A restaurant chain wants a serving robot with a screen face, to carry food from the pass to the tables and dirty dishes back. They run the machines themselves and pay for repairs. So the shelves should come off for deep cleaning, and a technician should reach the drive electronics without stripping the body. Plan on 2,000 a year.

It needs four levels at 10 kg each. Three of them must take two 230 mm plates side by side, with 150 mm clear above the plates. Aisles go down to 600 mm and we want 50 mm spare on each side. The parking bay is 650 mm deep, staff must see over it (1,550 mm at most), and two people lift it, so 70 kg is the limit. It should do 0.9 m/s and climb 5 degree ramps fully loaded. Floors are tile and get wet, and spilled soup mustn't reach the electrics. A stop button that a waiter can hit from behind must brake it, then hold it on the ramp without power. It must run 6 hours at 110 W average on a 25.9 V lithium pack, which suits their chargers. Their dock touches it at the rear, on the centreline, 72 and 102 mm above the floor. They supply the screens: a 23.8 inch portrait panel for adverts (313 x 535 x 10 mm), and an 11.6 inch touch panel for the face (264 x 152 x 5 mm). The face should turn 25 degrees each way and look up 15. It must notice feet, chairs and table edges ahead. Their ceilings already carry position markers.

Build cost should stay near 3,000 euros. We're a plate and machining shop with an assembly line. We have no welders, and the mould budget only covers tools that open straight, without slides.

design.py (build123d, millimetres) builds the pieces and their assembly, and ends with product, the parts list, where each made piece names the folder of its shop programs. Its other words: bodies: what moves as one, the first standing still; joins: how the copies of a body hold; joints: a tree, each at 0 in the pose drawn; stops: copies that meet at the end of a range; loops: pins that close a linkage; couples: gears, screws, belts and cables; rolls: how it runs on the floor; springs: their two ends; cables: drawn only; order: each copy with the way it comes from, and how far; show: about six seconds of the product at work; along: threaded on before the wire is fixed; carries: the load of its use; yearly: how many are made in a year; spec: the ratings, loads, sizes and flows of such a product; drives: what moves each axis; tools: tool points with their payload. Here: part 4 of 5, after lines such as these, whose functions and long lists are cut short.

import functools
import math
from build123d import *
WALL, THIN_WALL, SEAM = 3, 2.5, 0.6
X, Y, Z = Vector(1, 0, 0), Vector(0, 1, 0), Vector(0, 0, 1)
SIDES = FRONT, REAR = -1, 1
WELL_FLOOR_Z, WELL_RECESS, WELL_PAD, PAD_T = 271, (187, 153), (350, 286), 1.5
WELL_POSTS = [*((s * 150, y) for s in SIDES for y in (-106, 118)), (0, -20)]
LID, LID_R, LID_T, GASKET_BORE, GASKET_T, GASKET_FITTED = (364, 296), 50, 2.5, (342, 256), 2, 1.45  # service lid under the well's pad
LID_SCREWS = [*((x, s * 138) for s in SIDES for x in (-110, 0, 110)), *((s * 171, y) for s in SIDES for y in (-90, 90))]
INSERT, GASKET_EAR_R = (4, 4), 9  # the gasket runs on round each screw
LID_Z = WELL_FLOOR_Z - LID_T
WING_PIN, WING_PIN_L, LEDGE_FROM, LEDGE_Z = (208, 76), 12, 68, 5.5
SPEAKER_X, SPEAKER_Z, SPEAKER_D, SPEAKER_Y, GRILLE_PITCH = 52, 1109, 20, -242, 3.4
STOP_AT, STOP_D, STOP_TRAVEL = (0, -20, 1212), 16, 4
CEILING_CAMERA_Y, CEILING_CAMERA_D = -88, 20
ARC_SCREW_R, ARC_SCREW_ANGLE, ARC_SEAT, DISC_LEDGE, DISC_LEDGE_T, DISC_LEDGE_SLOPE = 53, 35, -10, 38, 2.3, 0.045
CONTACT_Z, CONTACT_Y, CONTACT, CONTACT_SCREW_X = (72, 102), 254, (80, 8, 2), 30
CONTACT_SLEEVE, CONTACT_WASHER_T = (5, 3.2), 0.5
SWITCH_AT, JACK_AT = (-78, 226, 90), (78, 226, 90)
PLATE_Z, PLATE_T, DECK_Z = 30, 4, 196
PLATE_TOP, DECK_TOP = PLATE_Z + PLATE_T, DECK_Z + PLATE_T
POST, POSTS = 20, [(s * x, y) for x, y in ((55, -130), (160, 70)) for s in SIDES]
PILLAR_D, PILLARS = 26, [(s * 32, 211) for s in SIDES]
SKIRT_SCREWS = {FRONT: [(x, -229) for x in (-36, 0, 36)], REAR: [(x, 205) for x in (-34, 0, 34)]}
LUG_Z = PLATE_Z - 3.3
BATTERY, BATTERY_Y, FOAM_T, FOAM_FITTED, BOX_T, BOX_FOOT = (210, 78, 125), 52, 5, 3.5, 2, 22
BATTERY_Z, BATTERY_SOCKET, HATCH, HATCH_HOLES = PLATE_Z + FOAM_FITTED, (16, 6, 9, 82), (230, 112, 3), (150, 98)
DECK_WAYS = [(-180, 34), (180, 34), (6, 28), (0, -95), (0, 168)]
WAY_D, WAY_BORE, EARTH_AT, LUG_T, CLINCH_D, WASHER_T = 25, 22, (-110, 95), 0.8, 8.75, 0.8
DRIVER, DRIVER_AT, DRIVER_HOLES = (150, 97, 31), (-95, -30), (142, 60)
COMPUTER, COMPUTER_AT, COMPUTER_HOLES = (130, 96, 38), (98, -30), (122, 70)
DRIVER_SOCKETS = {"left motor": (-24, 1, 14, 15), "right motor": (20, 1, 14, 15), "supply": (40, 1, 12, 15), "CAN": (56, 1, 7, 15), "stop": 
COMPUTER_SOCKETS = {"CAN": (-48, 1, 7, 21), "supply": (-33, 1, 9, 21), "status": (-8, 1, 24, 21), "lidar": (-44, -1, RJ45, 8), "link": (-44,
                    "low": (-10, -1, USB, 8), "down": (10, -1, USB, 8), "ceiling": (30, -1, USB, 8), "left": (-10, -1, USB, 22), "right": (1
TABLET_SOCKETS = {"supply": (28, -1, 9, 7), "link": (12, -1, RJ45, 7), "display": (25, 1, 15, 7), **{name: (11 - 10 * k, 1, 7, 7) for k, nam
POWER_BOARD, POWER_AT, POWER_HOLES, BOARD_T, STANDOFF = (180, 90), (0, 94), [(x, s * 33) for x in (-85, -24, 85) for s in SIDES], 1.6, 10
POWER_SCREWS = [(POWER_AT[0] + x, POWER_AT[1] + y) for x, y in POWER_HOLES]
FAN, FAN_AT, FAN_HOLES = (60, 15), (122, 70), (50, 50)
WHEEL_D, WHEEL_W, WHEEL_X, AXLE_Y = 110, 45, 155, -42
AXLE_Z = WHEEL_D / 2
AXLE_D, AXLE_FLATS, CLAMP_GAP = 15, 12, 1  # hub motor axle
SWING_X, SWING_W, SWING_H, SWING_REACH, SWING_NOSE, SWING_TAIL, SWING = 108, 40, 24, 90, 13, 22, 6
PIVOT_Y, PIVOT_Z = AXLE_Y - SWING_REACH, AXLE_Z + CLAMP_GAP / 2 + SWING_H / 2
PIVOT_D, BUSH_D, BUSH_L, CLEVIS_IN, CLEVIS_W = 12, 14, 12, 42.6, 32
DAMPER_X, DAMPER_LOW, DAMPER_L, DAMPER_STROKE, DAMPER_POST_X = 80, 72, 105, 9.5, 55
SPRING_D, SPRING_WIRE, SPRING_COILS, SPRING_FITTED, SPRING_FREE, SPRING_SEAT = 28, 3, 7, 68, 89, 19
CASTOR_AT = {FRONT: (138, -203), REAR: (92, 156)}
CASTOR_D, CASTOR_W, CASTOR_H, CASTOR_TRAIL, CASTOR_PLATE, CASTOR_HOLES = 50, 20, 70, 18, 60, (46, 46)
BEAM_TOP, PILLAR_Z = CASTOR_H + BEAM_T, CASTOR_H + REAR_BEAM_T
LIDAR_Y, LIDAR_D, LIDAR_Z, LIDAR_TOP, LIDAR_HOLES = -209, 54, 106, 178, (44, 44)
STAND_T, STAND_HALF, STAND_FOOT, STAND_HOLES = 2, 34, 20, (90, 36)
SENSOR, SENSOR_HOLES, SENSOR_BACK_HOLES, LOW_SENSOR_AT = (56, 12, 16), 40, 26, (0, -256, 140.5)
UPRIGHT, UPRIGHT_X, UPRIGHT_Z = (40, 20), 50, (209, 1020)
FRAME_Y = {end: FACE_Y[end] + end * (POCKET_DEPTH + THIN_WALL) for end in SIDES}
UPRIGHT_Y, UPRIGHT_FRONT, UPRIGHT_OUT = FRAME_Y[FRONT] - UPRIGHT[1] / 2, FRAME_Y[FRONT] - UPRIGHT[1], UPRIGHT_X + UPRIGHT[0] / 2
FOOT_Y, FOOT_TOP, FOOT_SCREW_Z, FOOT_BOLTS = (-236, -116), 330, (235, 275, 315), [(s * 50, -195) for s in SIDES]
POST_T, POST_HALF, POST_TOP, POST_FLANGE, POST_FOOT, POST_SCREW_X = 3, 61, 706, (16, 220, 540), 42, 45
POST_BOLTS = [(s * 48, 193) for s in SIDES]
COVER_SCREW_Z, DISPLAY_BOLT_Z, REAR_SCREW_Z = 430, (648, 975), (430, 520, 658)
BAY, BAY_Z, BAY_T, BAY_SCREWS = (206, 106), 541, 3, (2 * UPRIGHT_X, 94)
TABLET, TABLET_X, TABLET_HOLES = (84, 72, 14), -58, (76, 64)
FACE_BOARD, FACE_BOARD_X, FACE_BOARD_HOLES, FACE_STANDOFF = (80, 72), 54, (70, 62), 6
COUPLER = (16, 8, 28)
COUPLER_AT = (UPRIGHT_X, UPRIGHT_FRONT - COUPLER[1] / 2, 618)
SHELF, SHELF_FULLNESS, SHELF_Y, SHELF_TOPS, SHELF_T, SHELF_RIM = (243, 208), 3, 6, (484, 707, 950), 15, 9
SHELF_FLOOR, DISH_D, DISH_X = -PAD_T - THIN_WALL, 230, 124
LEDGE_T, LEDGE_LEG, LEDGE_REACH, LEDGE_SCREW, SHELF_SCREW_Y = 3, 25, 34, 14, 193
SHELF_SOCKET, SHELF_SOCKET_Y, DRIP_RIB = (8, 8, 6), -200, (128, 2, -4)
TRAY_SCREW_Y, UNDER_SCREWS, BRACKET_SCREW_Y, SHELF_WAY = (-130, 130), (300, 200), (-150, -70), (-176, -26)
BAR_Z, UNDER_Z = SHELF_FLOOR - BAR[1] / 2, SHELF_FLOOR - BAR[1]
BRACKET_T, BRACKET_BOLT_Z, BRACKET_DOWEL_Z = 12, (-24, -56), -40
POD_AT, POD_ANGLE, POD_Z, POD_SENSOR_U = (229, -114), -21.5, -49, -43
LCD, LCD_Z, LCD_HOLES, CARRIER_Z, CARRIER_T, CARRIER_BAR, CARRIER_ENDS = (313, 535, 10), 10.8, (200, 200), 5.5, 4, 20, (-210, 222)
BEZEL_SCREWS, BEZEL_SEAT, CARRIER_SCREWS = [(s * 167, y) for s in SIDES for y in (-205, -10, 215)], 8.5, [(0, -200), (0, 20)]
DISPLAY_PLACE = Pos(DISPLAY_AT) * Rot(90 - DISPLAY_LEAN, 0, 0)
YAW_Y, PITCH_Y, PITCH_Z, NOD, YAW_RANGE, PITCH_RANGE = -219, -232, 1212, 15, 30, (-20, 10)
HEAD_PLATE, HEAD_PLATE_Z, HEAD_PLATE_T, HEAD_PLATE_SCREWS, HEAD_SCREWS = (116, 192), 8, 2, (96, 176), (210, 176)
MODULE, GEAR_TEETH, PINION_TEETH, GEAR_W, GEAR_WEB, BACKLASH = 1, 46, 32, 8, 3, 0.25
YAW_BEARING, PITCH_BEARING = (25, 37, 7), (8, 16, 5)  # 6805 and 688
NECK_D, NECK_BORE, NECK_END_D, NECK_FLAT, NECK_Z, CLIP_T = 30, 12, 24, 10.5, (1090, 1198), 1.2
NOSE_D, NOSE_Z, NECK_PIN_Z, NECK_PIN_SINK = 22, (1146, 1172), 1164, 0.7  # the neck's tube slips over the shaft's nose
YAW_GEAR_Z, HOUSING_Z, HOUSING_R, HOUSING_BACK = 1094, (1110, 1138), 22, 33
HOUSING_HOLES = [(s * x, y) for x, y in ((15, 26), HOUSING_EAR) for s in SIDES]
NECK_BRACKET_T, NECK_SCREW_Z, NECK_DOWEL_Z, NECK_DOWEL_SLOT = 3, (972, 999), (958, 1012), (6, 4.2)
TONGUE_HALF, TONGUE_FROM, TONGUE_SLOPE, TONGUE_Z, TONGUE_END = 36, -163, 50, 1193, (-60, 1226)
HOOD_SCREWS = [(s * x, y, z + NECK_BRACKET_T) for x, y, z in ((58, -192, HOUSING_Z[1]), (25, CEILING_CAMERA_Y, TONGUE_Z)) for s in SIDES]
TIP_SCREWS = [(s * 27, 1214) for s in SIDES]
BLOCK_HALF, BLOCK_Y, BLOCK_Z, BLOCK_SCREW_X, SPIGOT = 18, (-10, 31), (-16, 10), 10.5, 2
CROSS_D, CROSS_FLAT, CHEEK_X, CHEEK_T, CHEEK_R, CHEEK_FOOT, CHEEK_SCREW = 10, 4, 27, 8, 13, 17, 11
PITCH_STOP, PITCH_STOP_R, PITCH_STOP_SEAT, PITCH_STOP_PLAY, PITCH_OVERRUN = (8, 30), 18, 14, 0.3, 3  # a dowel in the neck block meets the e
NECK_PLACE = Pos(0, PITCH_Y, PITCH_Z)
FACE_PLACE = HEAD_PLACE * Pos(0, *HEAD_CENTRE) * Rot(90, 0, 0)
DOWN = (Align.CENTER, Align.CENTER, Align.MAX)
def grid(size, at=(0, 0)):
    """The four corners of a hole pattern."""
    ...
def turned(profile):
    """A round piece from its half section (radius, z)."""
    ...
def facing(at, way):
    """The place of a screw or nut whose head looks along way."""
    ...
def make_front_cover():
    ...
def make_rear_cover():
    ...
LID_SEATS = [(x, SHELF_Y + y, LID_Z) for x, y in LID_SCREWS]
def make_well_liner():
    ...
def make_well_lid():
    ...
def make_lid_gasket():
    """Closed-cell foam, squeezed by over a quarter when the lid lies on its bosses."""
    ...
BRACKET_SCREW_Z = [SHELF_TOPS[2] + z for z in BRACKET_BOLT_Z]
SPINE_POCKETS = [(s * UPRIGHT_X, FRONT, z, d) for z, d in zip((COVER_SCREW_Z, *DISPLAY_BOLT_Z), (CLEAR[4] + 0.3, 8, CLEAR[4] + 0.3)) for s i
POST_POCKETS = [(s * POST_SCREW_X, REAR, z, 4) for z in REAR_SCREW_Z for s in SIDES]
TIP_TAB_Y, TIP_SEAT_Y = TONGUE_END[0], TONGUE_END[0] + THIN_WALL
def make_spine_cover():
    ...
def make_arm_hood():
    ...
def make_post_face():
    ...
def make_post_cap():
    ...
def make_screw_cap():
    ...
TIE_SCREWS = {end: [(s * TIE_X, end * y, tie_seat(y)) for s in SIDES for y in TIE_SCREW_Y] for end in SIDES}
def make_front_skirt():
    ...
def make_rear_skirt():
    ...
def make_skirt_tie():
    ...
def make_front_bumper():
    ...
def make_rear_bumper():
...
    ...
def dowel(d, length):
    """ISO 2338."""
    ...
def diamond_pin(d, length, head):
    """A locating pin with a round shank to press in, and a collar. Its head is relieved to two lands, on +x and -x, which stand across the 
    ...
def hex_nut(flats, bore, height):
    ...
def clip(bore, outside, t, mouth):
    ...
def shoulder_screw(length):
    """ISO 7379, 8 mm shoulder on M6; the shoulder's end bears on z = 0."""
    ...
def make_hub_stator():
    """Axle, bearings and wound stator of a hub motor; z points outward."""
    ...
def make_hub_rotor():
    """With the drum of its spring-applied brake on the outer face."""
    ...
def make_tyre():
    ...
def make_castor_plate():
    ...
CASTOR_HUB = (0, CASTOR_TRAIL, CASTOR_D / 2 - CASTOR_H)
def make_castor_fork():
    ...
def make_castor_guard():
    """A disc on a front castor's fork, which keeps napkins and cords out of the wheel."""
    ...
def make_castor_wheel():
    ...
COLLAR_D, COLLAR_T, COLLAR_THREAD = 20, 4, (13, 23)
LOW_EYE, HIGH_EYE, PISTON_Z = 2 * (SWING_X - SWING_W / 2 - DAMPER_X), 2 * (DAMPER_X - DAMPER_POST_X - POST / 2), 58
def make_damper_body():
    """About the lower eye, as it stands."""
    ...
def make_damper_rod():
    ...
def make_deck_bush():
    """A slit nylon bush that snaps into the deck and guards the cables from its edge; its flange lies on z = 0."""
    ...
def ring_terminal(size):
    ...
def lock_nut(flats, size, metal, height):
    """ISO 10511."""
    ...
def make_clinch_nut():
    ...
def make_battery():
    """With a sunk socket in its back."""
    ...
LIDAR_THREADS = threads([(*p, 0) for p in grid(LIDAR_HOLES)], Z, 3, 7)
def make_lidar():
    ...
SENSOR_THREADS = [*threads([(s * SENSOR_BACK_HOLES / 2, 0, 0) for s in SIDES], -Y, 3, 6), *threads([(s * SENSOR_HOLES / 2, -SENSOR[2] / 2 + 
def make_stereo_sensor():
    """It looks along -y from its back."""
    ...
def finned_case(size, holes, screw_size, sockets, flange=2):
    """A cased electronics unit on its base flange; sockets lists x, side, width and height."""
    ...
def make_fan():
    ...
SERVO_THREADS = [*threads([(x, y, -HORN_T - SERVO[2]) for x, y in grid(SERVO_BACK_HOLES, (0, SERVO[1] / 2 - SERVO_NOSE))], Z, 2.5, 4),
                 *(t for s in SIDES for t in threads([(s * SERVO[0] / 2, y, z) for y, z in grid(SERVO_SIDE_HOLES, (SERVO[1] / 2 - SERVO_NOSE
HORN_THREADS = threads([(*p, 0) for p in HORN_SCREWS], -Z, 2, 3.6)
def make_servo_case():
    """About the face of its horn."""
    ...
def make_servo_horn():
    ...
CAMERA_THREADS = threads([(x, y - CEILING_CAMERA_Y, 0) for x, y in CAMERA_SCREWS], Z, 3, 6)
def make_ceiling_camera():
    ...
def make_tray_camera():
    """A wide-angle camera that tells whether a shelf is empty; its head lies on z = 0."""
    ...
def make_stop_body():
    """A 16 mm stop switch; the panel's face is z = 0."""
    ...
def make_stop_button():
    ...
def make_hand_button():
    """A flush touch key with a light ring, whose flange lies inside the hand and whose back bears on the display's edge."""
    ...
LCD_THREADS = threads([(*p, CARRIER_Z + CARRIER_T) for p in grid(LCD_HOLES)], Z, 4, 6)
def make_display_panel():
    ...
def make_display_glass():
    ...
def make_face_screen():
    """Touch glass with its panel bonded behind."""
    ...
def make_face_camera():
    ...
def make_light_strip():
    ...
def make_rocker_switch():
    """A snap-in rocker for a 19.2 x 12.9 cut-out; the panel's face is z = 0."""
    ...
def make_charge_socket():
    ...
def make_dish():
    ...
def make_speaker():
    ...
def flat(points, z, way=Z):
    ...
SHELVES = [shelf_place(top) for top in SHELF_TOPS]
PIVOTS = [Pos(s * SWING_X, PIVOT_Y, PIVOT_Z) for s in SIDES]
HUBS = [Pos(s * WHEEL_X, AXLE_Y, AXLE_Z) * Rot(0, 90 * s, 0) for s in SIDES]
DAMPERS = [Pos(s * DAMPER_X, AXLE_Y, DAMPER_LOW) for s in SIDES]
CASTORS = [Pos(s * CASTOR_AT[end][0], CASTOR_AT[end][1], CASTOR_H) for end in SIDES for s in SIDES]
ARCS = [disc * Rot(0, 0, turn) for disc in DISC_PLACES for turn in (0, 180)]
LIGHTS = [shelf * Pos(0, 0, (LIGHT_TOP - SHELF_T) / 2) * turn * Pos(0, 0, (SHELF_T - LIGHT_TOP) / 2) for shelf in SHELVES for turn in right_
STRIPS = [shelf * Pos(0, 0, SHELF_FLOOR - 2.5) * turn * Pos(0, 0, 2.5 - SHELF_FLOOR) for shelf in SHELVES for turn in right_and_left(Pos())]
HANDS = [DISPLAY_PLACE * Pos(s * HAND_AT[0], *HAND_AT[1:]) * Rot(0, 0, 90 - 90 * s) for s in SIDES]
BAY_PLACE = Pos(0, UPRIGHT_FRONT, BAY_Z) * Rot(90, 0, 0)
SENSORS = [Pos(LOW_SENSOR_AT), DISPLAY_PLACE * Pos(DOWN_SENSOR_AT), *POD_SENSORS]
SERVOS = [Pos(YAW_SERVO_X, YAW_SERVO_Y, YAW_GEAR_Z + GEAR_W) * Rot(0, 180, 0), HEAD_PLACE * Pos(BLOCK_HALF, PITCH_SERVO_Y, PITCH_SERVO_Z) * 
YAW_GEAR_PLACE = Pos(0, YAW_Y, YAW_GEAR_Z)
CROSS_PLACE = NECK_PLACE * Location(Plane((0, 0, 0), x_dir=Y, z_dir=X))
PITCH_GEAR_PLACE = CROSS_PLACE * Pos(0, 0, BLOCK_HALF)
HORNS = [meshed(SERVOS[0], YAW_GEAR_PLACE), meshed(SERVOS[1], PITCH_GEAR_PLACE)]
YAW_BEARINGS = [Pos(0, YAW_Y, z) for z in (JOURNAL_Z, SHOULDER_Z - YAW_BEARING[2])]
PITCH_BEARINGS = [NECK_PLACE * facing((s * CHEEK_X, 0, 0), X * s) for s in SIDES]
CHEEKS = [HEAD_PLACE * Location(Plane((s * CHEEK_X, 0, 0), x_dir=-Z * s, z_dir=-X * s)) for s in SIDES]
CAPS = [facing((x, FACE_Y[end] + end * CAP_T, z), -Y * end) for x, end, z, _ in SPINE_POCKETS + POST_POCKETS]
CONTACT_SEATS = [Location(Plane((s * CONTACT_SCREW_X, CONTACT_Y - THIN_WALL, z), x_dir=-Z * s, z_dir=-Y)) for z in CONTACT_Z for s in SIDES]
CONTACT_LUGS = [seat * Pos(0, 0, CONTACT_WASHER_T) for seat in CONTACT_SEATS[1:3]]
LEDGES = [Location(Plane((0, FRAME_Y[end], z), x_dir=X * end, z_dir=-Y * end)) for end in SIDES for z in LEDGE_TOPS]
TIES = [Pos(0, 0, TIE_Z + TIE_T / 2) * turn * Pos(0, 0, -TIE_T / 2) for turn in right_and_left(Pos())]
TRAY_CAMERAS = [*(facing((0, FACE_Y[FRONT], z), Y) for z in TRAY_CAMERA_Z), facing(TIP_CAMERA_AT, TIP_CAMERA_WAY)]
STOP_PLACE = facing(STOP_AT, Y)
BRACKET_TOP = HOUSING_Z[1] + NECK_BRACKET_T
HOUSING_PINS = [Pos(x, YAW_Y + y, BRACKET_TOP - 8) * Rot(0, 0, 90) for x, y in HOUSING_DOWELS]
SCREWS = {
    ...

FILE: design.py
    "Stand screw": ("ISO7380 M4x8", flat(STAND_SCREWS, BEAM_TOP + STAND_T)),
    "Lidar screw": ("ISO7380 M3x6", flat(grid(LIDAR_HOLES, (0, LIDAR_Y)), LIDAR_Z - STAND_T, -Z)),
    "Low sensor screw": ("ISO7380 M3x6", [SENSORS[0] * facing((s * SENSOR_BACK_HOLES / 2, STAND_T, 0), Y) for s in SIDES]),
    "Skirt screw": ("ISO7380 M4x8", flat(SKIRT_SCREWS[FRONT] + SKIRT_SCREWS[REAR], LUG_Z - 0.02, -Z)),
    "Tie screw": ("ISO7380 M4x8", [facing((x, y, z - 0.04), -Z) for end in SIDES for x, y, z in TIE_SCREWS[end]]),
    "Contact screw": ("ISO10642 M3x12", [facing((s * CONTACT_SCREW_X, CONTACT_Y + CONTACT[2] + 0.2, z), Y) for z in CONTACT_Z for s in SIDES]),
    "Tray screw": ("TAPPING 3.5x32", flat(TRAY_SCREWS, DECK_TOP)),
    "Disc screw": ("ISO10642 M3x6", flat(DISC_SCREWS, DISC_SEAT_Z, -Z)),
    "Light screw": ("TAPPING 2.2x8", [arc * p for arc in ARCS for p in flat(ARC_SCREWS, ARC_SEAT - 2 - BOARD_T, -Z)]),
    "Upright bolt": ("ISO4762 M6x12", [facing((s * (UPRIGHT_OUT + PLATE_T), UPRIGHT_Y, z), X * s) for s in SIDES for z in FOOT_SCREW_Z]),
    "Driver screw": ("ISO7380 M4x6", flat(grid(DRIVER_HOLES, DRIVER_AT), DECK_TOP + 2)),
    "Computer screw": ("ISO7380 M3x6", flat(grid(COMPUTER_HOLES, COMPUTER_AT), DECK_TOP + 2)),
    "Fan screw": ("ISO7380 M4x20", flat(grid(FAN_HOLES, FAN_AT), DECK_TOP + FAN[1])),
    "Earth screw": ("ISO7380 M4x6", flat([EARTH_AT], DECK_TOP + LUG_T)),
    "Power board screw": ("ISO7380 M3x6", flat(POWER_SCREWS, DECK_Z + STANDOFF + BOARD_T)),
    "Well screw": ("ISO7380 M4x8", flat(WELL_POSTS, DECK_TOP + WALL + WASHER_T)),
    "Lid screw": ("ISO10642 M3x8", [Pos(seat) * Pos(0, 0, LID_T) for seat in LID_SEATS]),
    "Bay screw": ("ISO7380 M4x8", [BAY_PLACE * p for p in flat(grid(BAY_SCREWS), BAY_T)]),
    "Tablet screw": ("ISO7380 M3x5", [BAY_PLACE * p for p in flat(grid(TABLET_HOLES, (TABLET_X, 0)), BAY_T + 2)]),
    "Interface screw": ("ISO7380 M3x6", [BAY_PLACE * p for p in flat(grid(FACE_BOARD_HOLES, (FACE_BOARD_X, 0)), FACE_STANDOFF + BOARD_T)]),
    "Bracket screw": ("ISO7380 M5x10", [facing((s * (UPRIGHT_OUT + NECK_BRACKET_T), UPRIGHT_Y, z), X * s) for s in SIDES for z in NECK_SCREW_Z]),
    "Housing screw": ("ISO7380 M4x10", flat([(x, YAW_Y + y) for x, y in HOUSING_HOLES], BRACKET_TOP)),
    "Yaw servo screw": ("ISO7380 M2.5x6", flat(YAW_SERVO_SCREWS, BRACKET_TOP)),
    "Pitch servo screw": ("ISO4762 M2.5x5", [FACE_PLACE * p for p in flat(PITCH_SERVO_SCREWS, HEAD_PLATE_Z + HEAD_PLATE_T)]),
    "Horn screw": ("ISO4762 M2x6", [horn * p for horn in HORNS for p in flat(HORN_SCREWS, GEAR_WEB)]),
    "Camera screw": ("ISO7380 M3x8", flat(CAMERA_SCREWS, TONGUE_Z, -Z)),
    "Hood screw": ("TAPPING 3.5x16", [facing((x, y, z - NECK_BRACKET_T), -Z) for x, y, z in HOOD_SCREWS[:2]]),
    "Long hood screw": ("TAPPING 3.5x32", [facing((x, y, z - NECK_BRACKET_T), -Z) for x, y, z in HOOD_SCREWS[2:]]),
    "Tip screw": ("ISO7380 M3x6", [facing((x, TIP_SEAT_Y, z), Y) for x, z in TIP_SCREWS]),
    "Cover screw": ("TAPPING 4.2x60", [facing((x, FRAME_Y[FRONT] + THIN_WALL, z), Y) for x, _, z, _ in SPINE_POCKETS[:2]]),
    "Lower display bolt": ("ISO4762 M4x55", [facing((s * UPRIGHT_X, FRAME_Y[FRONT], DISPLAY_BOLT_Z[0]), Y) for s in SIDES]),
    "Upper display bolt": ("ISO7380 M4x40", [facing((s * UPRIGHT_X, FRAME_Y[FRONT] + THIN_WALL, DISPLAY_BOLT_Z[1]), Y) for s in SIDES]),
    "Rear cover screw": ("TAPPING 3.5x25", [facing((x, FRAME_Y[REAR] - THIN_WALL, z), -Y) for x, _, z, _ in POST_POCKETS[:4]]),
    "Post cap screw": ("TAPPING 3.5x16", [facing((x, FRAME_Y[REAR] - THIN_WALL, z), -Y) for x, _, z, _ in POST_POCKETS[4:]]),
    "Ledge screw": ("ISO10642 M4x12", [ledge * p for ledge in LEDGES for p in flat(on_rails(-LEDGE_SCREW), LEDGE_T)]),
    "Shelf screw": ("ISO7380 M4x10", [shelf * p for shelf in SHELVES[:2] for p in flat(on_rails(-SHELF_SCREW_Y, SHELF_SCREW_Y), UNDER_Z - LEDGE_T, -Z)]),
    "Top shelf bolt": ("ISO7380 M6x35", [facing((s * UPRIGHT_X, UPRIGHT_FRONT, z), -Y) for z in BRACKET_SCREW_Z for s in SIDES]),
    "Tray top screw": ("ISO10642 M3x8", [shelf * facing((s * UPRIGHT_X, y, -PAD_T), Z) for shelf in SHELVES for s in SIDES for y in TRAY_SCREW_Y]),
    "Underside screw": ("ISO10642 M3x8", [shelf * p for shelf in SHELVES[:2] for p in flat(grid(UNDER_SCREWS), UNDER_Z - THIN_WALL, -Z)]),
    "Frame screw": ("ISO10642 M4x16", [SHELVES[2] * Pos(s * UPRIGHT_X, y, SHELF_FLOOR) for s in SIDES for y in BRACKET_SCREW_Y]),
    "Shell screw": ("ISO7380 M3x8", [SHELVES[2] * facing((x, y, z - THIN_WALL), -Z) for x, y, z in ROOT_SEATS]),
    "Pod sensor screw": ("ISO10642 M3x10", [SHELVES[2] * pod * facing((POD_SENSOR_U + 8, s * SENSOR_HOLES / 2, POD_Z), -Z) for pod in POD_PLACES for s in SIDES]),
    "Bezel screw": ("TAPPING 2.9x9.5", [DISPLAY_PLACE * p for p in flat(BEZEL_SCREWS, BEZEL_SEAT, -Z)]),
    "Panel screw": ("ISO7380 M4x8", [DISPLAY_PLACE * p for p in flat(grid(LCD_HOLES), CARRIER_Z, -Z)]),
    "Carrier screw": ("ISO10642 M4x10", [DISPLAY_PLACE * p for p in flat(CARRIER_SCREWS, 0, -Z)]),
    "Down sensor screw": ("ISO7380 M3x8", [DISPLAY_PLACE * p for p in flat(DOWN_SENSOR_SCREWS, 5.5, -Z)]),
    "Hand screw": ("TAPPING 2.9x22", [hand * p for hand in HANDS for p in flat(HAND_POSTS, -6, -Z)]),
    "Block screw": ("ISO4762 M3x30", [NECK_PLACE * p for p in flat([(s * BLOCK_SCREW_X, BLOCK_NECK_Y) for s in SIDES], BLOCK_Z[1])]),
    "Neck screw": ("ISO10642 M4x8", [facing((s * (TUBE_R - NECK_PIN_SINK), YAW_Y, NECK_PIN_Z), X * s) for s in SIDES]),
    "Set screw": ("ISO4026 M4x6", [NECK_PLACE * Pos(0, 0, CROSS_FLAT + 0.05 + 6)]),
    "Gear screw": ("ISO4762 M3x8", [PITCH_GEAR_PLACE * p for p in flat(GEAR_SCREWS, GEAR_WEB)]),
    "Cheek screw": ("ISO4762 M3x8", [FACE_PLACE * p for p in flat(CHEEK_SCREWS, HEAD_PLATE_Z + HEAD_PLATE_T)]),
    "Head plate screw": ("TAPPING 2.9x9.5", [FACE_PLACE * p for p in flat(grid(HEAD_PLATE_SCREWS), HEAD_PLATE_Z, -Z)]),
    "Head screw": ("TAPPING 2.9x13", [FACE_PLACE * p for p in flat(grid(HEAD_SCREWS), -SEAM, -Z)]),
}


def placed(piece, places):
    return [place * piece for place in places]


def screws(name):
    return placed(screw(SCREWS[name][0]), SCREWS[name][1])


if __name__ == "__main__":
    assembly = Compound(children=[
        Pos(0, 0, PLATE_Z) * make_bottom_plate(),  # Bottom plate-1
        Pos(0, 0, DECK_Z) * make_deck(),  # Deck-1
        *placed(make_deck_bush(), flat(DECK_WAYS, DECK_TOP)),  # Deck bush
        *placed(make_clinch_nut(), flat(FOOT_BOLTS + POST_BOLTS, DECK_Z, -Z)),  # Deck nut
        *placed(lock_nut(10, 6, 5.2, 7), flat(CLEVIS_BOLTS, PLATE_TOP + PLATE_T)),  # Clevis nut
        *placed(tube(9, 4.3, 0, WASHER_T), flat(WELL_POSTS, DECK_TOP + WALL)),  # Well washer
        Pos(0, BATTERY_Y, PLATE_Z - HATCH[2]) * make_battery_hatch(),  # Battery hatch-1
        Pos(*EARTH_AT, DECK_TOP) * ring_terminal(4),  # Earth lug-1
        *placed(make_post(), [Pos(*p, PLATE_TOP) for p in POSTS + DAMPER_POSTS]),  # Post
        *placed(dowel(3, 8), [Pos(*p, PLATE_Z) for p in POST_DOWELS]),  # Post dowel
        *placed(dowel(4, 8), [Pos(*p, PLATE_Z) for p in CLEVIS_DOWELS[::2]]),  # Clevis dowel
        *placed(diamond_pin(4, 8, 4), [Pos(*p, PLATE_Z) for p in CLEVIS_DOWELS[1::2]]),  # Clevis diamond pin
        *placed(dowel(4, WING_PIN_L), [Pos(*p, DECK_Z) for p in WING_PINS]),  # Wing pin
        *placed(make_pillar(), [Pos(*p, PILLAR_Z) for p in PILLARS]),  # Pillar
        *placed(make_beam_spacer(), [Pos(*p, PLATE_TOP) for p in BEAM_BOLT_AT]),  # Beam spacer
        Pos(0, CASTOR_AT[FRONT][1], CASTOR_H) * make_front_beam(),  # Front beam-1
        Pos(0, CASTOR_AT[REAR][1], CASTOR_H) * make_rear_beam(),  # Rear beam-1
        *placed(make_castor_plate(), CASTORS),  # Castor plate
        *placed(make_castor_fork(), CASTORS),  # Castor fork
        *placed(make_castor_guard(), CASTORS[:2]),  # Castor guard
        *placed(make_castor_wheel(), [c * Pos(CASTOR_HUB) * Rot(0, 90, 0) for c in CASTORS]),  # Castor wheel
        *placed(make_clevis(), [Pos(s * SWING_X, PIVOT_Y, PLATE_TOP) for s in SIDES]),  # Clevis
        *placed(make_pivot_pin(), [p * facing((s * CLEVIS_HALF, 0, 0), -X * s) for s, p in zip(SIDES, PIVOTS)]),  # Pivot pin
        *placed(clip(10, 20, 1.2, 8.4), [p * Location(Plane((s * (CLEVIS_HALF - PIN_GROOVE), 0, 0), x_dir=Y * s, z_dir=-X * s)) for s, p in zip(SIDES, PIVOTS)]),  # Pivot clip
        *placed(turned([(6.01, -1), (10, -1), (10, 0), (BUSH_D / 2, 0), (BUSH_D / 2, BUSH_L - 1), (6.01, BUSH_L - 1)]), [p * facing((s * SWING_W / 2, 0, 0), -X * s) for p in PIVOTS for s in SIDES]),  # Pivot bush
        *placed(make_swing_arm(), PIVOTS),  # Swing arm
        *placed(make_axle_clamp(), [Pos(s * SWING_X, AXLE_Y, AXLE_Z - CLAMP_GAP / 2) for s in SIDES]),  # Axle clamp
        *placed(make_hub_stator(), HUBS),  # Hub stator
        *placed(make_hub_rotor(), HUBS),  # Hub rotor
        *placed(make_tyre(), HUBS),  # Tyre
        *placed(make_damper_body(), DAMPERS),  # Damper body
        *placed(make_damper_rod(), DAMPERS),  # Damper rod
        *placed(make_spring(), [d * Pos(0, 0, SPRING_SEAT) for d in DAMPERS]),  # Spring
        *placed(tube(SPRING_D, COLLAR_D, 0, COLLAR_T), [d * Pos(0, 0, SPRING_SEAT - COLLAR_T) for d in DAMPERS]),  # Preload collar
        *placed(shoulder_screw(LOW_EYE), [facing((s * (DAMPER_X + LOW_EYE / 2), AXLE_Y, DAMPER_LOW), -X * s) for s in SIDES]),  # Low eye screw
        *placed(shoulder_screw(HIGH_EYE), [facing((s * (DAMPER_X - HIGH_EYE / 2), AXLE_Y, DAMPER_LOW + DAMPER_L), X * s) for s in SIDES]),  # High eye screw
        Pos(0, BATTERY_Y, BATTERY_Z) * make_battery(),  # Battery-1
        *placed(make_battery_pad(), [Pos(s * 58, BATTERY_Y, z) for z in (PLATE_Z, PLATE_TOP + BOX_H - BOX_T - FOAM_T) for s in SIDES]),  # Battery pad
        Pos(0, BATTERY_Y, PLATE_TOP + BOX_H - BOX_T) * make_battery_box(),  # Battery box-1
        Pos(0, CASTOR_AT[FRONT][1], LIDAR_Z - STAND_T) * make_lidar_stand(),  # Lidar stand-1
        Pos(0, LIDAR_Y, LIDAR_Z) * make_lidar(),  # Lidar-1
        *placed(make_stereo_sensor(), SENSORS),  # Stereo sensor
        Pos(*DRIVER_AT, DECK_TOP) * finned_case(DRIVER, DRIVER_HOLES, 4, DRIVER_SOCKETS.values()),  # Motor driver-1
        Pos(*COMPUTER_AT, DECK_TOP) * finned_case(COMPUTER, COMPUTER_HOLES, 3, COMPUTER_SOCKETS.values()),  # Navigation computer-1
        Pos(*FAN_AT, DECK_TOP) * make_fan(),  # Fan-1
        *placed(tube(4.2, 3, 0, STANDOFF), [Pos(*p, DECK_Z) for p in POWER_SCREWS]),  # Power standoff
        Pos(*POWER_AT, DECK_Z + STANDOFF) * make_power_board(),  # Power board-1
        Pos(0, 0, DECK_TOP) * make_spine_foot(),  # Spine foot-1
        *placed(make_upright(), [Pos(s * UPRIGHT_X, UPRIGHT_Y) for s in SIDES]),  # Upright
        Pos(0, FRAME_Y[REAR] + POST_T, DECK_TOP) * Rot(90, 0, 0) * make_rear_post(),  # Rear post-1
        BAY_PLACE * make_bay_plate(),  # Bay plate-1
        BAY_PLACE * Pos(TABLET_X, 0, BAY_T) * finned_case(TABLET, TABLET_HOLES, 3, TABLET_SOCKETS.values()),  # Screen computer-1
        *placed(tube(4.2, 3, 0, FACE_STANDOFF), [BAY_PLACE * Pos(*p) for p in grid(FACE_BOARD_HOLES, (FACE_BOARD_X, 0))]),  # Interface standoff
        BAY_PLACE * Pos(FACE_BOARD_X, 0, FACE_STANDOFF) * make_interface_board(),  # Interface board-1
        Pos() * make_front_skirt(),  # Front skirt-1
        Pos() * make_rear_skirt(),  # Rear skirt-1
        *placed(make_skirt_tie(), TIES),  # Skirt tie
        Pos() * make_front_bumper(),  # Front bumper-1
        Pos() * make_rear_bumper(),  # Rear bumper-1
        *placed(make_charging_strip(), [Pos(0, CONTACT_Y, z) * Rot(-90, 0, 0) for z in CONTACT_Z]),  # Charging strip
        *placed(tube(*CONTACT_SLEEVE, -THIN_WALL, 0), CONTACT_SEATS),  # Contact sleeve
        *placed(tube(7, 3.2, 0, CONTACT_WASHER_T), CONTACT_SEATS),  # Contact washer
        *placed(ring_terminal(3), CONTACT_LUGS),  # Contact lug
        *placed(lock_nut(5.5, 3, 2.4, 4), [seat * Pos(0, 0, CONTACT_WASHER_T + LUG_T * (n in (1, 2))) for n, seat in enumerate(CONTACT_SEATS)]),  # Contact nut
        Pos(SWITCH_AT) * Rot(-90, 0, 0) * make_rocker_switch(),  # Power switch-1
        facing(JACK_AT, Y) * make_charge_socket(),  # Charge socket-1
        facing(Vector(JACK_AT) - Y * THIN_WALL, -Y) * hex_nut(11, 8, 2),  # Socket nut-1
        Pos() * make_front_slot_tray(),  # Front slot tray-1
        Pos() * make_rear_slot_tray(),  # Rear slot tray-1
        Pos() * make_front_slot_roof(),  # Front slot roof-1
        Pos() * make_rear_slot_roof(),  # Rear slot roof-1
        *placed(make_side_disc(), DISC_PLACES),  # Side disc
        *placed(make_light_arc(), ARCS),  # Light arc
        *placed(make_light_board(), [arc * Pos(0, 0, ARC_SEAT - 2 - BOARD_T) for arc in ARCS]),  # Light board
        Pos() * make_front_cover(),  # Front cover-1
        Pos() * make_rear_cover(),  # Rear cover-1
        Pos() * make_well_liner(),  # Well liner-1
        *placed(tube(INSERT[0], 3, -INSERT[1], 0), [Pos(seat) for seat in LID_SEATS]),  # Lid insert
        Pos(0, SHELF_Y, LID_Z - GASKET_T) * make_lid_gasket(),  # Lid gasket-1
        Pos(0, SHELF_Y, LID_Z) * make_well_lid(),  # Well lid-1
        Pos(0, SHELF_Y, WELL_FLOOR_Z) * make_well_pad(),  # Well pad-1
        Pos() * make_spine_cover(),  # Spine cover-1
        Pos() * make_arm_hood(),  # Arm hood-1
        Pos() * make_post_face(),  # Post face-1
        Pos() * make_post_cap(),  # Post cap-1
        *placed(make_screw_cap(), CAPS),  # Screw cap
        *placed(make_tray_camera(), TRAY_CAMERAS),  # Tray camera
        Pos(COUPLER_AT) * Box(*COUPLER),  # USB coupler-1
        *placed(make_speaker(), [facing((s * SPEAKER_X, SPEAKER_Y, SPEAKER_Z), -Y) for s in SIDES]),  # Speaker
        *placed(make_shelf_tray(), SHELVES),  # Shelf tray

        *placed(make_shelf_underside(), SHELVES[:2]),  # Shelf underside
        SHELVES[2] * make_top_shelf_shell(),  # Top shelf shell-1
        *placed(make_shelf_frame(), [shelf * Pos(0, 0, UNDER_Z) for shelf in SHELVES[:2]]),  # Shelf frame
        SHELVES[2] * Pos(0, 0, UNDER_Z) * make_top_shelf_frame(),  # Top shelf frame-1
        *placed(make_shelf_ledge(), LEDGES),  # Shelf ledge
        *placed(Box(*SHELF_SOCKET, align=DOWN), [shelf * Pos(0, SHELF_SOCKET_Y, SHELF_FLOOR) for shelf in SHELVES[:2]]),  # Shelf socket
        *placed(dowel(4, 16), [facing((s * UPRIGHT_X, FRAME_Y[FRONT] - 8, SHELF_TOPS[2] + BRACKET_DOWEL_Z), Y) for s in SIDES]),  # Shelf dowel
        *placed(make_shelf_bracket(), [SHELVES[2] * Plane.YZ.offset(s * UPRIGHT_X - BRACKET_T / 2).location for s in SIDES]),  # Shelf bracket
        *placed(make_shelf_light(), LIGHTS),  # Shelf light
        *placed(make_light_strip(), STRIPS),  # Light strip
        *placed(make_shelf_pad(), [shelf * Pos(0, 0, -PAD_T) for shelf in SHELVES]),  # Shelf pad
        *placed(make_dish(), [shelf * Pos(s * DISH_X, 0) for shelf in SHELVES for s in SIDES]),  # Dish
        DISPLAY_PLACE * make_display_tub(),  # Display tub-1
        DISPLAY_PLACE * make_display_bezel(),  # Display bezel-1
        DISPLAY_PLACE * Pos(0, 0, CARRIER_Z) * make_display_carrier(),  # Display carrier-1
        DISPLAY_PLACE * make_display_panel(),  # Display panel-1
        DISPLAY_PLACE * Pos(0, 0, TAPE_Z) * make_glass_tape(),  # Glass tape-1
        DISPLAY_PLACE * make_display_glass(),  # Display glass-1
        *placed(make_hand_front(), HANDS),  # Hand front
        *placed(make_hand_back(), HANDS),  # Hand back
        *placed(make_hand_button(), [hand * Rot(0, 90, 0) for hand in HANDS]),  # Hand button
        Pos(0, 0, HOUSING_Z[1]) * make_neck_bracket(),  # Neck bracket-1
        Pos(0, YAW_Y, HOUSING_Z[1]) * make_neck_housing(),  # Neck housing-1
        HOUSING_PINS[1] * dowel(3, 8),  # Housing dowel-1
        HOUSING_PINS[0] * diamond_pin(3, 8, 3),  # Housing diamond pin-1
        *placed(dowel(4, 10), [facing((s * (UPRIGHT_OUT + NECK_BRACKET_T), UPRIGHT_Y, z), -X * s) for s in SIDES for z in NECK_DOWEL_Z]),  # Bracket dowel
        *placed(tube(YAW_BEARING[1], 29.4, 0, YAW_BEARING[2]), YAW_BEARINGS),  # Yaw outer ring
        *placed(tube(28.8, YAW_BEARING[0], 0, YAW_BEARING[2]), YAW_BEARINGS),  # Yaw inner ring
        YAW_BEARINGS[0] * Pos(0, 0, YAW_BEARING[2]) * make_bearing_sleeve(),  # Bearing sleeve-1
        YAW_BEARINGS[0] * Pos(0, 0, YAW_BEARING[2]) * make_inner_sleeve(),  # Inner sleeve-1
        Pos(0, YAW_Y) * make_neck_shaft(),  # Neck shaft-1
        Pos(0, YAW_Y) * make_neck_tube(),  # Neck tube-1
        YAW_GEAR_PLACE * make_yaw_gear(),  # Yaw gear-1
        YAW_GEAR_PLACE * Pos(0, 0, -CLIP_T) * clip(2 * CLIP_R, 29, CLIP_T, 4),  # Neck circlip-1
        *placed(make_servo_case(), SERVOS),  # Servo case
        *placed(make_servo_horn(), HORNS),  # Servo horn
        *placed(make_pinion(), HORNS),  # Pinion
        Pos(0, CEILING_CAMERA_Y, TONGUE_Z + NECK_BRACKET_T) * make_ceiling_camera(),  # Ceiling camera-1
        STOP_PLACE * make_stop_body(),  # Stop switch-1
        STOP_PLACE * make_stop_button(),  # Stop button-1
        STOP_PLACE * Pos(0, 0, -WALL - 3) * hex_nut(19, STOP_D, 3),  # Stop nut-1
        NECK_PLACE * make_neck_block(),  # Neck block-1
        NECK_PLACE * facing(PITCH_STOP_AT + X * PITCH_STOP_SEAT, -X) * dowel(*PITCH_STOP),  # Pitch stop-1
        CROSS_PLACE * make_cross_shaft(),  # Cross shaft-1
        PITCH_GEAR_PLACE * make_pitch_gear(),  # Pitch gear-1
        *placed(tube(PITCH_BEARING[1], 11, 0, PITCH_BEARING[2]), PITCH_BEARINGS),  # Pitch outer ring
        *placed(tube(10.6, PITCH_BEARING[0], 0, PITCH_BEARING[2]), PITCH_BEARINGS),  # Pitch inner ring
        *placed(make_head_cheek(), CHEEKS),  # Head cheek
        FACE_PLACE * Pos(0, 0, HEAD_PLATE_Z) * make_head_plate(),  # Head plate-1
        FACE_PLACE * make_head_rim(),  # Head rim-1
        FACE_PLACE * make_head_back(),  # Head back-1
        FACE_PLACE * make_face_screen(),  # Face screen-1
        FACE_PLACE * make_face_camera(),  # Face camera-1
        *placed(Box(40, 10, 0.6, align=DOWN), [FACE_PLACE * Pos(s * 141, 0, GLASS_Z - THIN_WALL) * Rot(0, 0, 90) for s in SIDES]),  # Antenna
        *screws("Post foot bolt"),  # Post foot bolt
        *screws("Pillar bolt"),  # Pillar bolt
        *screws("Deck bolt"),  # Deck bolt
        *screws("Flush deck bolt"),  # Flush deck bolt
        *screws("Frame bolt"),  # Frame bolt
        *screws("Foot bolt"),  # Foot bolt
        *screws("Beam bolt"),  # Beam bolt
        *screws("Castor screw"),  # Castor screw
        *screws("Clevis bolt"),  # Clevis bolt
        *screws("Clamp screw"),  # Clamp screw
        *screws("Battery screw"),  # Battery screw
        *screws("Hatch screw"),  # Hatch screw
        *screws("Stand screw"),  # Stand screw
        *screws("Lidar screw"),  # Lidar screw
        *screws("Low sensor screw"),  # Low sensor screw
        *screws("Skirt screw"),  # Skirt screw
        *screws("Tie screw"),  # Tie screw
        *screws("Contact screw"),  # Contact screw
        *screws("Tray screw"),  # Tray screw
        *screws("Disc screw"),  # Disc screw
        *screws("Light screw"),  # Light screw
        *screws("Upright bolt"),  # Upright bolt
        *screws("Driver screw"),  # Driver screw
        *screws("Computer screw"),  # Computer screw
        *screws("Fan screw"),  # Fan screw
        *screws("Earth screw"),  # Earth screw
        *screws("Power board screw"),  # Power board screw
        *screws("Well screw"),  # Well screw
        *screws("Lid screw"),  # Lid screw
        *screws("Bay screw"),  # Bay screw
        *screws("Tablet screw"),  # Tablet screw
        *screws("Interface screw"),  # Interface screw
        *screws("Bracket screw"),  # Bracket screw
        *screws("Housing screw"),  # Housing screw
        *screws("Yaw servo screw"),  # Yaw servo screw
        *screws("Pitch servo screw"),  # Pitch servo screw
        *screws("Horn screw"),  # Horn screw
        *screws("Camera screw"),  # Camera screw
        *screws("Hood screw"),  # Hood screw
        *screws("Long hood screw"),  # Long hood screw
        *screws("Tip screw"),  # Tip screw
        *screws("Cover screw"),  # Cover screw
        *screws("Rear cover screw"),  # Rear cover screw
        *screws("Post cap screw"),  # Post cap screw
        *screws("Ledge screw"),  # Ledge screw
        *screws("Shelf screw"),  # Shelf screw
        *screws("Top shelf bolt"),  # Top shelf bolt
        *screws("Tray top screw"),  # Tray top screw
        *screws("Underside screw"),  # Underside screw
        *screws("Frame screw"),  # Frame screw
        *screws("Shell screw"),  # Shell screw
        *screws("Pod sensor screw"),  # Pod sensor screw
        *screws("Bezel screw"),  # Bezel screw
        *screws("Panel screw"),  # Panel screw
        *screws("Carrier screw"),  # Carrier screw
        *screws("Down sensor screw"),  # Down sensor screw
        *screws("Hand screw"),  # Hand screw
        *screws("Block screw"),  # Block screw
        *screws("Neck screw"),  # Neck screw
        *screws("Set screw"),  # Set screw
        *screws("Gear screw"),  # Gear screw
        *screws("Cheek screw"),  # Cheek screw
        *screws("Head plate screw"),  # Head plate screw
        *screws("Head screw"),  # Head screw
        *screws("Lower display bolt"),  # Lower display bolt
        *screws("Upper display bolt"),  # Upper display bolt
    ])


# ======== The product

def kinds(n, *names):
    """Copy n of each of these."""
    return [f"{name}-{n}" for name in names]


def share(name, n, count):
    """The nth set of so many copies."""
    return [f"{name}-{k}" for k in nth(n, count)]


def nth(n, count):
    return range((n - 1) * count + 1, n * count + 1)


def both(*names):
    return kinds(1, *names) + kinds(2, *names)


def every(*names):
    """All copies of these kinds of screw."""
    return [f"{name}-{n + 1}" for name in names for n in range(len(SCREWS[name][1]))]


WHITE, DARK, STEEL, ALLOY, SHEET_ALLOY = "white plastic", "#3a3a3e plastic", "mild steel S235", "aluminium 6061-T6", "aluminium 5052-H32"
MADE = [  # material, finish, pieces
    ("ABS", WHITE, ["Front cover", "Rear cover", "Front skirt", "Rear skirt", "Side disc", "Display tub", "Display bezel", "Hand front", "Hand back", "Head rim", "Rear slot tray", "Rear slot roof"]),
    ("ABS", DARK, ["Well liner", "Spine cover", "Arm hood", "Post face", "Post cap", "Shelf tray", "Shelf underside", "Top shelf shell", "Head back", "Front slot tray", "Front slot roof"]),
    ("PC", "#5ae6e0 plastic", ["Light arc", "Shelf light"]),
    ("PA6-GF30", "black plastic", ["Yaw gear", "Pitch gear", "Pinion"]),
    ("rubber", "#a0a0a2 rubber", ["Front bumper", "Rear bumper"]),
    ("silicone", "#46464a rubber", ["Shelf pad", "Well pad", "Screw cap"]),
    ("foam", "black rubber", ["Battery pad", "Lid gasket", "Glass tape"]),
    (STEEL, "black paint", ["Bottom plate", "Deck", "Front beam", "Rear beam", "Spine foot", "Rear post", "Battery box", "Battery hatch", "Lidar stand", "Display carrier", "Neck bracket", "Shelf ledge"]),
    (STEEL, "zinc steel", ["Clevis", "Swing arm", "Axle clamp", "Post", "Beam spacer", "Skirt tie"]),
    ("free-cutting steel 11SMnPb30", "blackened steel", ["Pivot pin", "Neck shaft", "Neck tube", "Cross shaft"]),
    (ALLOY, "black paint", ["Pillar", "Shelf bracket"]),
    (ALLOY, "aluminium", ["Upright", "Shelf frame", "Top shelf frame", "Head cheek", "Bearing sleeve", "Inner sleeve"]),
    ("aluminium 6063-T6", "aluminium", ["Neck housing", "Neck block"]),
    (SHEET_ALLOY, "aluminium", ["Head plate", "Bay plate", "Well lid"]),
    ("copper", "nickel", ["Charging strip"]),
    ("spring steel", "red paint", ["Spring"]),
    ("FR4", "green plastic", ["Power board", "Interface board", "Light board"]),
]


def bought(name, grams, finish, material="steel", **more):
    return {"bought": name, "grams": grams, "finish": finish, "material": material, **more}


def thread(male, d, pitch, start, end):
    return [{"male": male, "d": d, "pitch": pitch, "from": [0, 0, start], "to": [0, 0, end]}]


BLACK = "black plastic"
HUB_MOTOR = "brushless hub motor 110 mm with soft rubber tyre, 24 V 55 W, 3 N m rated, 9 N m peak, Hall sensors and 4096 count encoder, with spring-applied brake 3 N m, 24 V 6 W, and hand release"
CASTOR = "swivel castor 50 mm, polyurethane, 60 mm plate, 40 kg"
DAMPER = "oil damper 105 mm between eyes, 19 mm stroke, with rubber end stops and rubber-bushed eyes"
BUS_SERVO = "bus servo 12 V, metal gears 353:1, 4.1 N m stall, 46 rpm, 12 bit magnetic encoder"
STOP_SWITCH = "emergency stop switch 16 mm, latching, 2 NC, 30 V 1 A"
BOUGHT = {
    "Hub stator": bought(HUB_MOTOR, 1000, "steel"),
    "Hub rotor": bought(HUB_MOTOR, 700, "black paint", "aluminium"),
    "Tyre": bought(HUB_MOTOR, 200, "black rubber", "rubber"),
    "Castor plate": bought(CASTOR, 110, "zinc steel"),
    "Castor fork": bought(CASTOR, 90, "black paint"),
    "Castor guard": bought(CASTOR, 16, BLACK, "PA6"),
    "Castor wheel": bought(CASTOR, 45, "#303032 plastic", "polyurethane"),
    "Damper body": bought(DAMPER, 70, "blackened steel"),
    "Damper rod": bought(DAMPER, 50, "chrome", threads=thread(True, COLLAR_D, 1, *COLLAR_THREAD)),
    "Preload collar": bought("ring nut M20 x 1", 8, "zinc steel", threads=thread(False, COLLAR_D, 1, 0, COLLAR_T)),
    "Pivot bush": bought("flanged plain bush 12 x 14 x 12, PTFE lined", 5, "bronze", "bronze"),
    "Pivot clip": {"bought": "DIN6799 10"},
    "Low eye screw": bought("shoulder screw ISO 7379 8 x 16, M6", 14, "blackened steel", threads=thread(True, 6, 1, 0, -11)),
    "High eye screw": bought("shoulder screw ISO 7379 8 x 30, M6", 20, "blackened steel", threads=thread(True, 6, 1, 0, -11)),
    "Deck bush": bought("snap-in cable bush for a 25 mm hole in 4 mm plate", 1, BLACK, "PA6"),
    "Deck nut": {"bought": "CLINCH M6"},
    "Clevis nut": {"bought": "ISO7040 M6"},
    "Well washer": {"bought": "NYLON M4"},
    **{name: {"bought": f"ISO2338 {size}"} for name, size in (("Post dowel", "3x8"), ("Clevis dowel", "4x8"), ("Wing pin", "4x12"), ("Shelf dowel", "4x16"), ("Housing dowel", "3x8"), ("Bracket dowel", "4x10"))},
    "Pitch stop": {"bought": "ISO2338 {}x{}".format(*PITCH_STOP)},
    "Clevis diamond pin": bought("diamond locating pin, hardened, press shank 4 x 3.4, collar 5 x 0.5, head 3.96 x 4", 0.7, "steel"),
    "Housing diamond pin": bought("diamond locating pin, hardened, press shank 3 x 4.4, collar 4 x 0.5, head 2.96 x 3", 0.4, "steel"),
    "Lid insert": {"bought": "INSERT M3x4"},
    "Shelf socket": bought("two-pole socket 2 A on leads, self-adhesive", 1, BLACK, "PA6"),
    "USB coupler": bought("USB coupler, self-adhesive", 6, BLACK, "ABS"),
    "Tray camera": bought("wide-angle camera 10 mm, USB, 5 V 0.5 W", 3, BLACK, "ABS"),
    "Contact sleeve": bought("brass spacer 5 x 3.2 x 2.5", 0.3, "brass", "brass"),
    "Contact washer": {"bought": "ISO7089 M3"},
    "Contact lug": bought("ring terminal M3, tinned", 0.4, "nickel", "copper"),
    "Earth lug": bought("ring terminal M4, tinned", 0.5, "nickel", "copper"),
    "Battery": bought("lithium-ion battery pack 25.9 V 28 Ah, 7 x 8 cells, with protection board, thermistor and RS-485 data port", 4000, "blue plastic", "cells"),
    "Lidar": bought("2D lidar 25 m, 12 V 3 W", 210, BLACK, "ABS", threads=LIDAR_THREADS),
    "Stereo sensor": bought("stereo depth sensor, USB, 5 V 1.5 W", 30, BLACK, "aluminium", threads=SENSOR_THREADS),
    "Motor driver": bought("two-channel hub motor driver 20 to 36 V, 2 x 10 A, CAN, with quick-stop input and two brake outputs", 430, "black paint", "aluminium"),
    "Navigation computer": bought("navigation computer with inertial unit, finned case, 12 V 12 W", 520, "aluminium", "aluminium"),
    "Screen computer": bought("screen computer 2 GB with Wi-Fi and audio amplifier, finned case, 12 V 6 W", 130, "aluminium", "aluminium"),
    "Fan": bought("fan 60 x 15, 12 V 1.5 W", 40, BLACK, "PBT"),
    "Power standoff": {"bought": "STANDOFF M3x10"},
    "Interface standoff": {"bought": "STANDOFF M3x6"},
    "Contact nut": {"bought": "ISO10511 M3"},
    "Power switch": bought("snap-in rocker switch 21 x 15, 30 V 6 A", 4, BLACK, "PA6"),
    "Charge socket": {"bought": "JACK 5.5x2.1"},
    "Socket nut": bought("panel nut M8 x 1", 1, "nickel", "brass", threads=thread(False, 8, 1, 0, 2)),
    "Speaker": bought("loudspeaker 23 mm, 8 ohm 2 W", 9, BLACK),
    "Light strip": bought("side-emitting LED strip 12 V 1 W, self-adhesive", 8, WHITE, "silicone"),
    "Display panel": bought("LCD panel 23.8 inch 1080 x 1920, 12 V 16 W", 2300, "black paint", threads=LCD_THREADS),
    "Display glass": bought("toughened cover glass 3 mm, tinted", 1450, "#060607 plastic", "glass"),
    "Hand button": bought("touch key 30 mm with light ring, 5 V", 14, WHITE, "PC"),
    "Yaw outer ring": {"bought": "BEARING 6805"},
    "Yaw inner ring": {"bought": "BEARING 6805"},
    "Pitch outer ring": {"bought": "BEARING 688"},
    "Pitch inner ring": {"bought": "BEARING 688"},
    "Neck circlip": bought("circlip DIN 471 24 x 1.2", 2, "blackened steel", "spring steel", flexible=True),
    "Servo case": bought(BUS_SERVO, 76, BLACK, "aluminium", threads=SERVO_THREADS),
    "Servo horn": bought(BUS_SERVO, 6, "aluminium", "aluminium", threads=HORN_THREADS),
    "Ceiling camera": bought("ceiling camera, USB, 5 V 1 W", 45, BLACK, "aluminium", threads=CAMERA_THREADS),
    "Stop switch": bought(STOP_SWITCH, 14, BLACK, "PA6", threads=thread(True, STOP_D, 1, 0, -12)),
    "Stop button": bought(STOP_SWITCH, 5, "#e02a22 plastic", "PA6"),
    "Stop nut": bought("panel nut M16 x 1", 2, BLACK, "PA6", threads=thread(False, STOP_D, 1, 0, 3)),
    "Face screen": bought("touch screen 11.6 inch 1920 x 1080, bonded glass, 12 V 4 W", 640, "#060607 plastic", "glass"),
    "Face camera": bought("colour camera, USB, 5 V 1 W", 6, "#24262c plastic", "FR4"),
    "Dish": bought("porcelain dish 230 mm", 350, "#f4f1ea plastic", "porcelain", prop=True),
    "Antenna": bought("film antenna 2.4 GHz, self-adhesive", 1, BLACK, "PET"),
}
pieces = {**{name: {"folder": name.lower().replace(" ", "_"), "material": material, "finish": finish} for material, finish, names in MADE for name in names},
          **BOUGHT, **{name: {"bought": size} for name, (size, _) in SCREWS.items()}}

WHEELS, CORNERS = ("left", "right"), ("front left", "front right", "rear left", "rear right")
bodies = {"chassis": []}
for n, side in enumerate(WHEELS, 1):
    bodies[f"{side} arm"] = [*kinds(n, "Swing arm", "Axle clamp", "Hub stator", "Low eye screw"), *share("Pivot bush", n, 2), *share("Clamp screw", n, 4)]
    bodies[f"{side} wheel"] = kinds(n, "Hub rotor", "Tyre")
    bodies[f"{side} damper"] = kinds(n, "Damper body")
    bodies[f"{side} rod"] = kinds(n, "Damper rod", "Preload collar")
for n, corner in enumerate(CORNERS, 1):
    bodies[f"{corner} fork"], bodies[f"{corner} castor"] = kinds(n, "Castor fork", *["Castor guard"] * (n < 3)), kinds(n, "Castor wheel")
bodies["neck"] = [*kinds(1, "Neck shaft", "Inner sleeve", "Neck tube", "Yaw gear", "Neck circlip", "Neck block", "Pitch stop", "Cross shaft", "Pitch gear"), *both("Yaw inner ring", "Pitch inner ring"), *every("Neck screw", "Block screw", "Set screw", "Gear screw")]
bodies["head"] = [*kinds(1, "Head plate", "Head rim", "Head back", "Face screen", "Face camera"), "Servo case-2", *both("Head cheek", "Pitch outer ring", "Antenna"),
                  *every("Pitch servo screw", "Cheek screw", "Head plate screw", "Head screw")]
for n, axis in enumerate(("yaw", "pitch"), 1):
    bodies[f"{axis} pinion"] = [*kinds(n, "Servo horn", "Pinion"), *share("Horn screw", n, 4)]
bodies["stop button"] = ["Stop button-1"]


def hinge(name, on, moves, place, axis, **more):
    return {"name": name, "type": "hinge", "on": on, "moves": moves, "at": list(place.position), "axis": list(axis), **more}


joints, stops, loops, springs, drives = [], [], [], [], []
for n, (side, pivot, hub, damper) in enumerate(zip(WHEELS, PIVOTS, HUBS, DAMPERS), 1):
    joints += [hinge(f"{side} suspension", "chassis", f"{side} arm", pivot, X, range=[-SWING, SWING]), hinge(f"{side} wheel", f"{side} arm", f"{side} wheel", hub, X),
               hinge(f"{side} damper eye", "chassis", f"{side} damper", damper * Pos(0, 0, DAMPER_L), X),
               {"name": f"{side} damper stroke", "type": "slide", "on": f"{side} damper", "moves": f"{side} rod", "at": list(damper.position + Z * PISTON_Z), "axis": [0, 0, 1]}]
    loops.append({"between": [f"{side} rod", f"{side} arm"], "at": list(damper.position), "axis": [1, 0, 0]})
    stops += [{"joint": f"{side} suspension", "at": s * SWING, "between": kinds(n, "Damper rod", "Damper body")} for s in SIDES]
    springs.append({"copy": f"Spring-{n}", "from": [f"{side} rod", list(damper.position + Z * SPRING_SEAT)], "to": [f"{side} damper", list(damper.position + Z * (SPRING_SEAT + SPRING_FITTED))]})
    drives.append({"joint": f"{side} wheel", "by": kinds(n, "Hub stator", "Hub rotor"), "rated": 3, "peak": 9, "speed": 1040, "brake": True})
for corner, castor in zip(CORNERS, CASTORS):
    joints += [hinge(f"{corner} swivel", "chassis", f"{corner} fork", castor, Z), hinge(f"{corner} castor", f"{corner} fork", f"{corner} castor", castor * Pos(CASTOR_HUB), X)]
joints += [hinge("yaw", "chassis", "neck", YAW_GEAR_PLACE, Z, range=[-YAW_RANGE, YAW_RANGE]), hinge("pitch", "neck", "head", NECK_PLACE, X, range=[NOD + limit for limit in PITCH_RANGE]),
           hinge("yaw pinion", "chassis", "yaw pinion", SERVOS[0], Z), hinge("pitch pinion", "head", "pitch pinion", SERVOS[1], X),
           {"name": "stop", "type": "slide", "on": "chassis", "moves": "stop button", "at": list(STOP_AT), "axis": [0, -1, 0], "range": [0, STOP_TRAVEL], "holds_by": ["Stop button-1", "Stop switch-1"]}]
stops += [{"joint": "stop", "at": at, "between": ["Stop button-1", "Stop switch-1"]} for at in (0, STOP_TRAVEL)]
stops += [{"joint": "pitch", "at": NOD + limit + s * PITCH_OVERRUN, "between": ["Head cheek-1", "Pitch stop-1"]} for s, limit in zip(SIDES, PITCH_RANGE)]
couples = [{"follows": "yaw pinion", "drive": "yaw", "ratio": -GEAR_TEETH / PINION_TEETH, "between": ["Pinion-1", "Yaw gear-1"]},
           {"follows": "pitch pinion", "drive": "pitch", "ratio": GEAR_TEETH / PINION_TEETH, "between": ["Pinion-2", "Pitch gear-1"]}]
drives += [{"joint": axis, "by": kinds(n, "Servo case", "Servo horn"), "rated": 1, "peak": 3, "speed": speed} for n, axis, speed in ((1, "yaw", 90), (2, "pitch", 60))]  # peak: at the 1.4 A limit of each servo


def joined(how, name, count, partner):
    return [[f"{name}-{n}", partner(n), how] for n in range(1, count + 1)]


def half(n):
    return (n + 1) // 2


joins = [
    *joined("press", "Pivot bush", 4, lambda n: f"Swing arm-{half(n)}"),  # sold oversize for an H7 bore and drawn as fitted
    *joined("press", "Deck nut", 4, lambda n: "Deck-1"),  # clinched: the sheet flows into a groove of the shank
    *joined("press", "Power standoff", len(POWER_HOLES), lambda n: "Deck-1"),  # clinched too
    *joined("press", "Interface standoff", 4, lambda n: "Bay plate-1"),  # clinched too
    *joined("press", "Lid insert", len(LID_SCREWS), lambda n: "Well liner-1"),  # melted in and drawn without its knurl
    *joined("press", "Post dowel", 2, lambda n: "Bottom plate-1"),
    *joined("press", "Clevis dowel", 2, lambda n: "Bottom plate-1"),
    *joined("press", "Clevis diamond pin", 2, lambda n: "Bottom plate-1"),
    *joined("press", "Wing pin", 4, lambda n: "Deck-1"),
    *joined("press", "Shelf dowel", 2, lambda n: f"Shelf bracket-{n}"),
    *([pin, "Neck housing-1", "press"] for pin in kinds(1, "Housing dowel", "Housing diamond pin")),
    *joined("press", "Bracket dowel", 4, lambda n: f"Upright-{half(n)}"),
    ["Pitch stop-1", "Neck block-1", "press"],
    *joined("press", "Yaw outer ring", 2, lambda n: "Neck housing-1"),
    *joined("press", "Yaw inner ring", 2, lambda n: "Neck shaft-1"),
    *joined("press", "Pitch outer ring", 2, lambda n: f"Head cheek-{n}"),
    *joined("press", "Pitch inner ring", 2, lambda n: "Cross shaft-1"),
    *joined("press", "Screw cap", len(CAPS), lambda n: "Spine cover-1" if n <= len(SPINE_POCKETS) else "Post face-1"),
    *joined("glue", "Battery pad", 4, lambda n: "Battery hatch-1" if n <= 2 else "Battery box-1"),
    *joined("glue", "Shelf light", 6, lambda n: f"Shelf tray-{half(n)}"),
    *joined("glue", "Light strip", 6, lambda n: f"Shelf tray-{half(n)}"),
    *joined("glue", "Speaker", 2, lambda n: "Front cover-1"),
    *joined("glue", "Antenna", 2, lambda n: "Head rim-1"),
    *joined("glue", "Shelf socket", 2, lambda n: f"Shelf tray-{n}"),
    *joined("glue", "Tray camera", 3, lambda n: "Spine cover-1"),
    ["USB coupler-1", "Upright-2", "glue"],
    ["Lid gasket-1", "Well lid-1", "glue"],
    *joined("rests", "Shelf pad", 3, lambda n: f"Shelf tray-{n}"),
    *joined("rests", "Dish", 6, lambda n: f"Shelf pad-{half(n)}"),
    *joined("snap", "Deck bush", len(DECK_WAYS), lambda n: "Deck-1"),
    ["Well pad-1", "Well lid-1", "rests"],
    ["Front bumper-1", "Front skirt-1", "glue"],
    ["Rear bumper-1", "Rear skirt-1", "glue"],
    ["Glass tape-1", "Display bezel-1", "glue"],
    ["Display glass-1", "Glass tape-1", "glue"],
    ["Face screen-1", "Head rim-1", "glue"],
    ["Face camera-1", "Face screen-1", "glue"],
    ["Power switch-1", "Rear skirt-1", "snap"],
]


# ---- Order of assembly
# For service: the lid under the well's pad opens the driver, navigation computer, power board, fuses and fan; the display, on its slack leads, opens the screen computer
# and all plugs of the spine; each lower shelf lifts off its ledges, and the top one comes off its brackets; the head lifts off its shaft; in the workshop each wheel drops out of its clamp, and the battery out of its hatch

def put(names, way=None, travel=60):
    step = {"put": [names] if isinstance(names, str) else names}
    return step if way is None else {**step, "from": list(way), "travel": travel}


def led(name, *moves):
    return {"put": [name], "path": [list(move) for move in moves]}


def fit(name, numbers=None, travel=None):
    """Drives screws of one kind, a step for each direction."""
    size, places = SCREWS[name]
    ways = {}
    for n in numbers or range(1, len(places) + 1):
        ways.setdefault(tuple(round(v, 5) for v in places[n - 1].z_axis.direction), []).append(f"{name}-{n}")
    return [put(names, way, travel or float(size.split("x")[1]) + 10) for way, names in ways.items()]


def group(name, *steps):
    return {"group": name, "steps": list(steps)}


def toward(place, axis=Z):
    return (place * Pos(axis)).position - place.position


def castor_beam(name, n):
    castors = [put(kinds(k, "Castor plate", "Castor fork", "Castor wheel", *["Castor guard"] * (n == 1)), -Z) for k in nth(n, 2)]
    pillars = [put(both("Pillar"), Z), *fit("Pillar bolt")] * (n == 2)
    return [group(name, put(f"{name}-1"), *castors, *fit("Castor screw", nth(n, 8)), *pillars), put(f"@{name}", Z, 250)]


def wheel_unit(n, s):
    side, out = WHEELS[n - 1], X * s
    return [group(f"{side} strut", put(kinds(n, "Damper body", "Damper rod")), put(f"Spring-{n}", -Z, 110), put(f"Preload collar-{n}", -Z)),
            group(f"{side} drive", put(f"Swing arm-{n}"), *(put(f"Pivot bush-{k}", X * way) for k, way in zip(nth(n, 2), SIDES)), put(kinds(n, "Hub stator", "Hub rotor", "Tyre"), -Z, 100),
                  put(f"Axle clamp-{n}", -Z), *fit("Clamp screw", nth(n, 4)), put(f"@{side} strut", -out), put(f"Low eye screw-{n}", -out)),
            put(f"@{side} drive", Z, 250), put(f"Pivot pin-{n}", out, 120), put(f"Pivot clip-{n}", Z, 150), put(f"High eye screw-{n}", out, 120)]


def side_light(n):
    inward = -toward(DISC_PLACES[n - 1])
    return [group(f"disc {n}", put(f"Side disc-{n}"), put(share("Light arc", n, 2), inward), put(share("Light board", n, 2), inward), *fit("Light screw", nth(n, 4)))]


def servo_unit(n):
    return group(f"servo {n}", put(kinds(n, "Servo case", "Servo horn")), put(f"Pinion-{n}", toward(SERVOS[n - 1])), *fit("Horn screw", nth(n, 4)))


def shelf(n):
    """The lower ones are finished at the bench and laid on their ledges; the top one is built up on its brackets, so that it comes off without them."""
    lights = [put(share("Light strip", n, 2), -Z), put(share("Shelf light", n, 2), -Z)]
    if n < 3:
        rest = [put([f"Shelf socket-{n}", f"Shelf frame-{n}"], -Z), *fit("Tray top screw", nth(n, 4)), put(f"Shelf underside-{n}", -Z), *fit("Underside screw", nth(n, 4))]
        mount = [led(f"@shelf {n}", Z * 20, X * 500), *fit("Shelf screw", nth(n, 4))]
    else:
        rest = []
        mount = [led(f"@shelf {n}", Z * 20, Y * 500), *fit("Tray top screw", nth(n, 4)), led("@root shell", -Z * 80, Y * 500), *fit("Shell screw", travel=30)]
    return [group(f"shelf {n}", put(f"Shelf tray-{n}"), *lights, *rest), *mount]
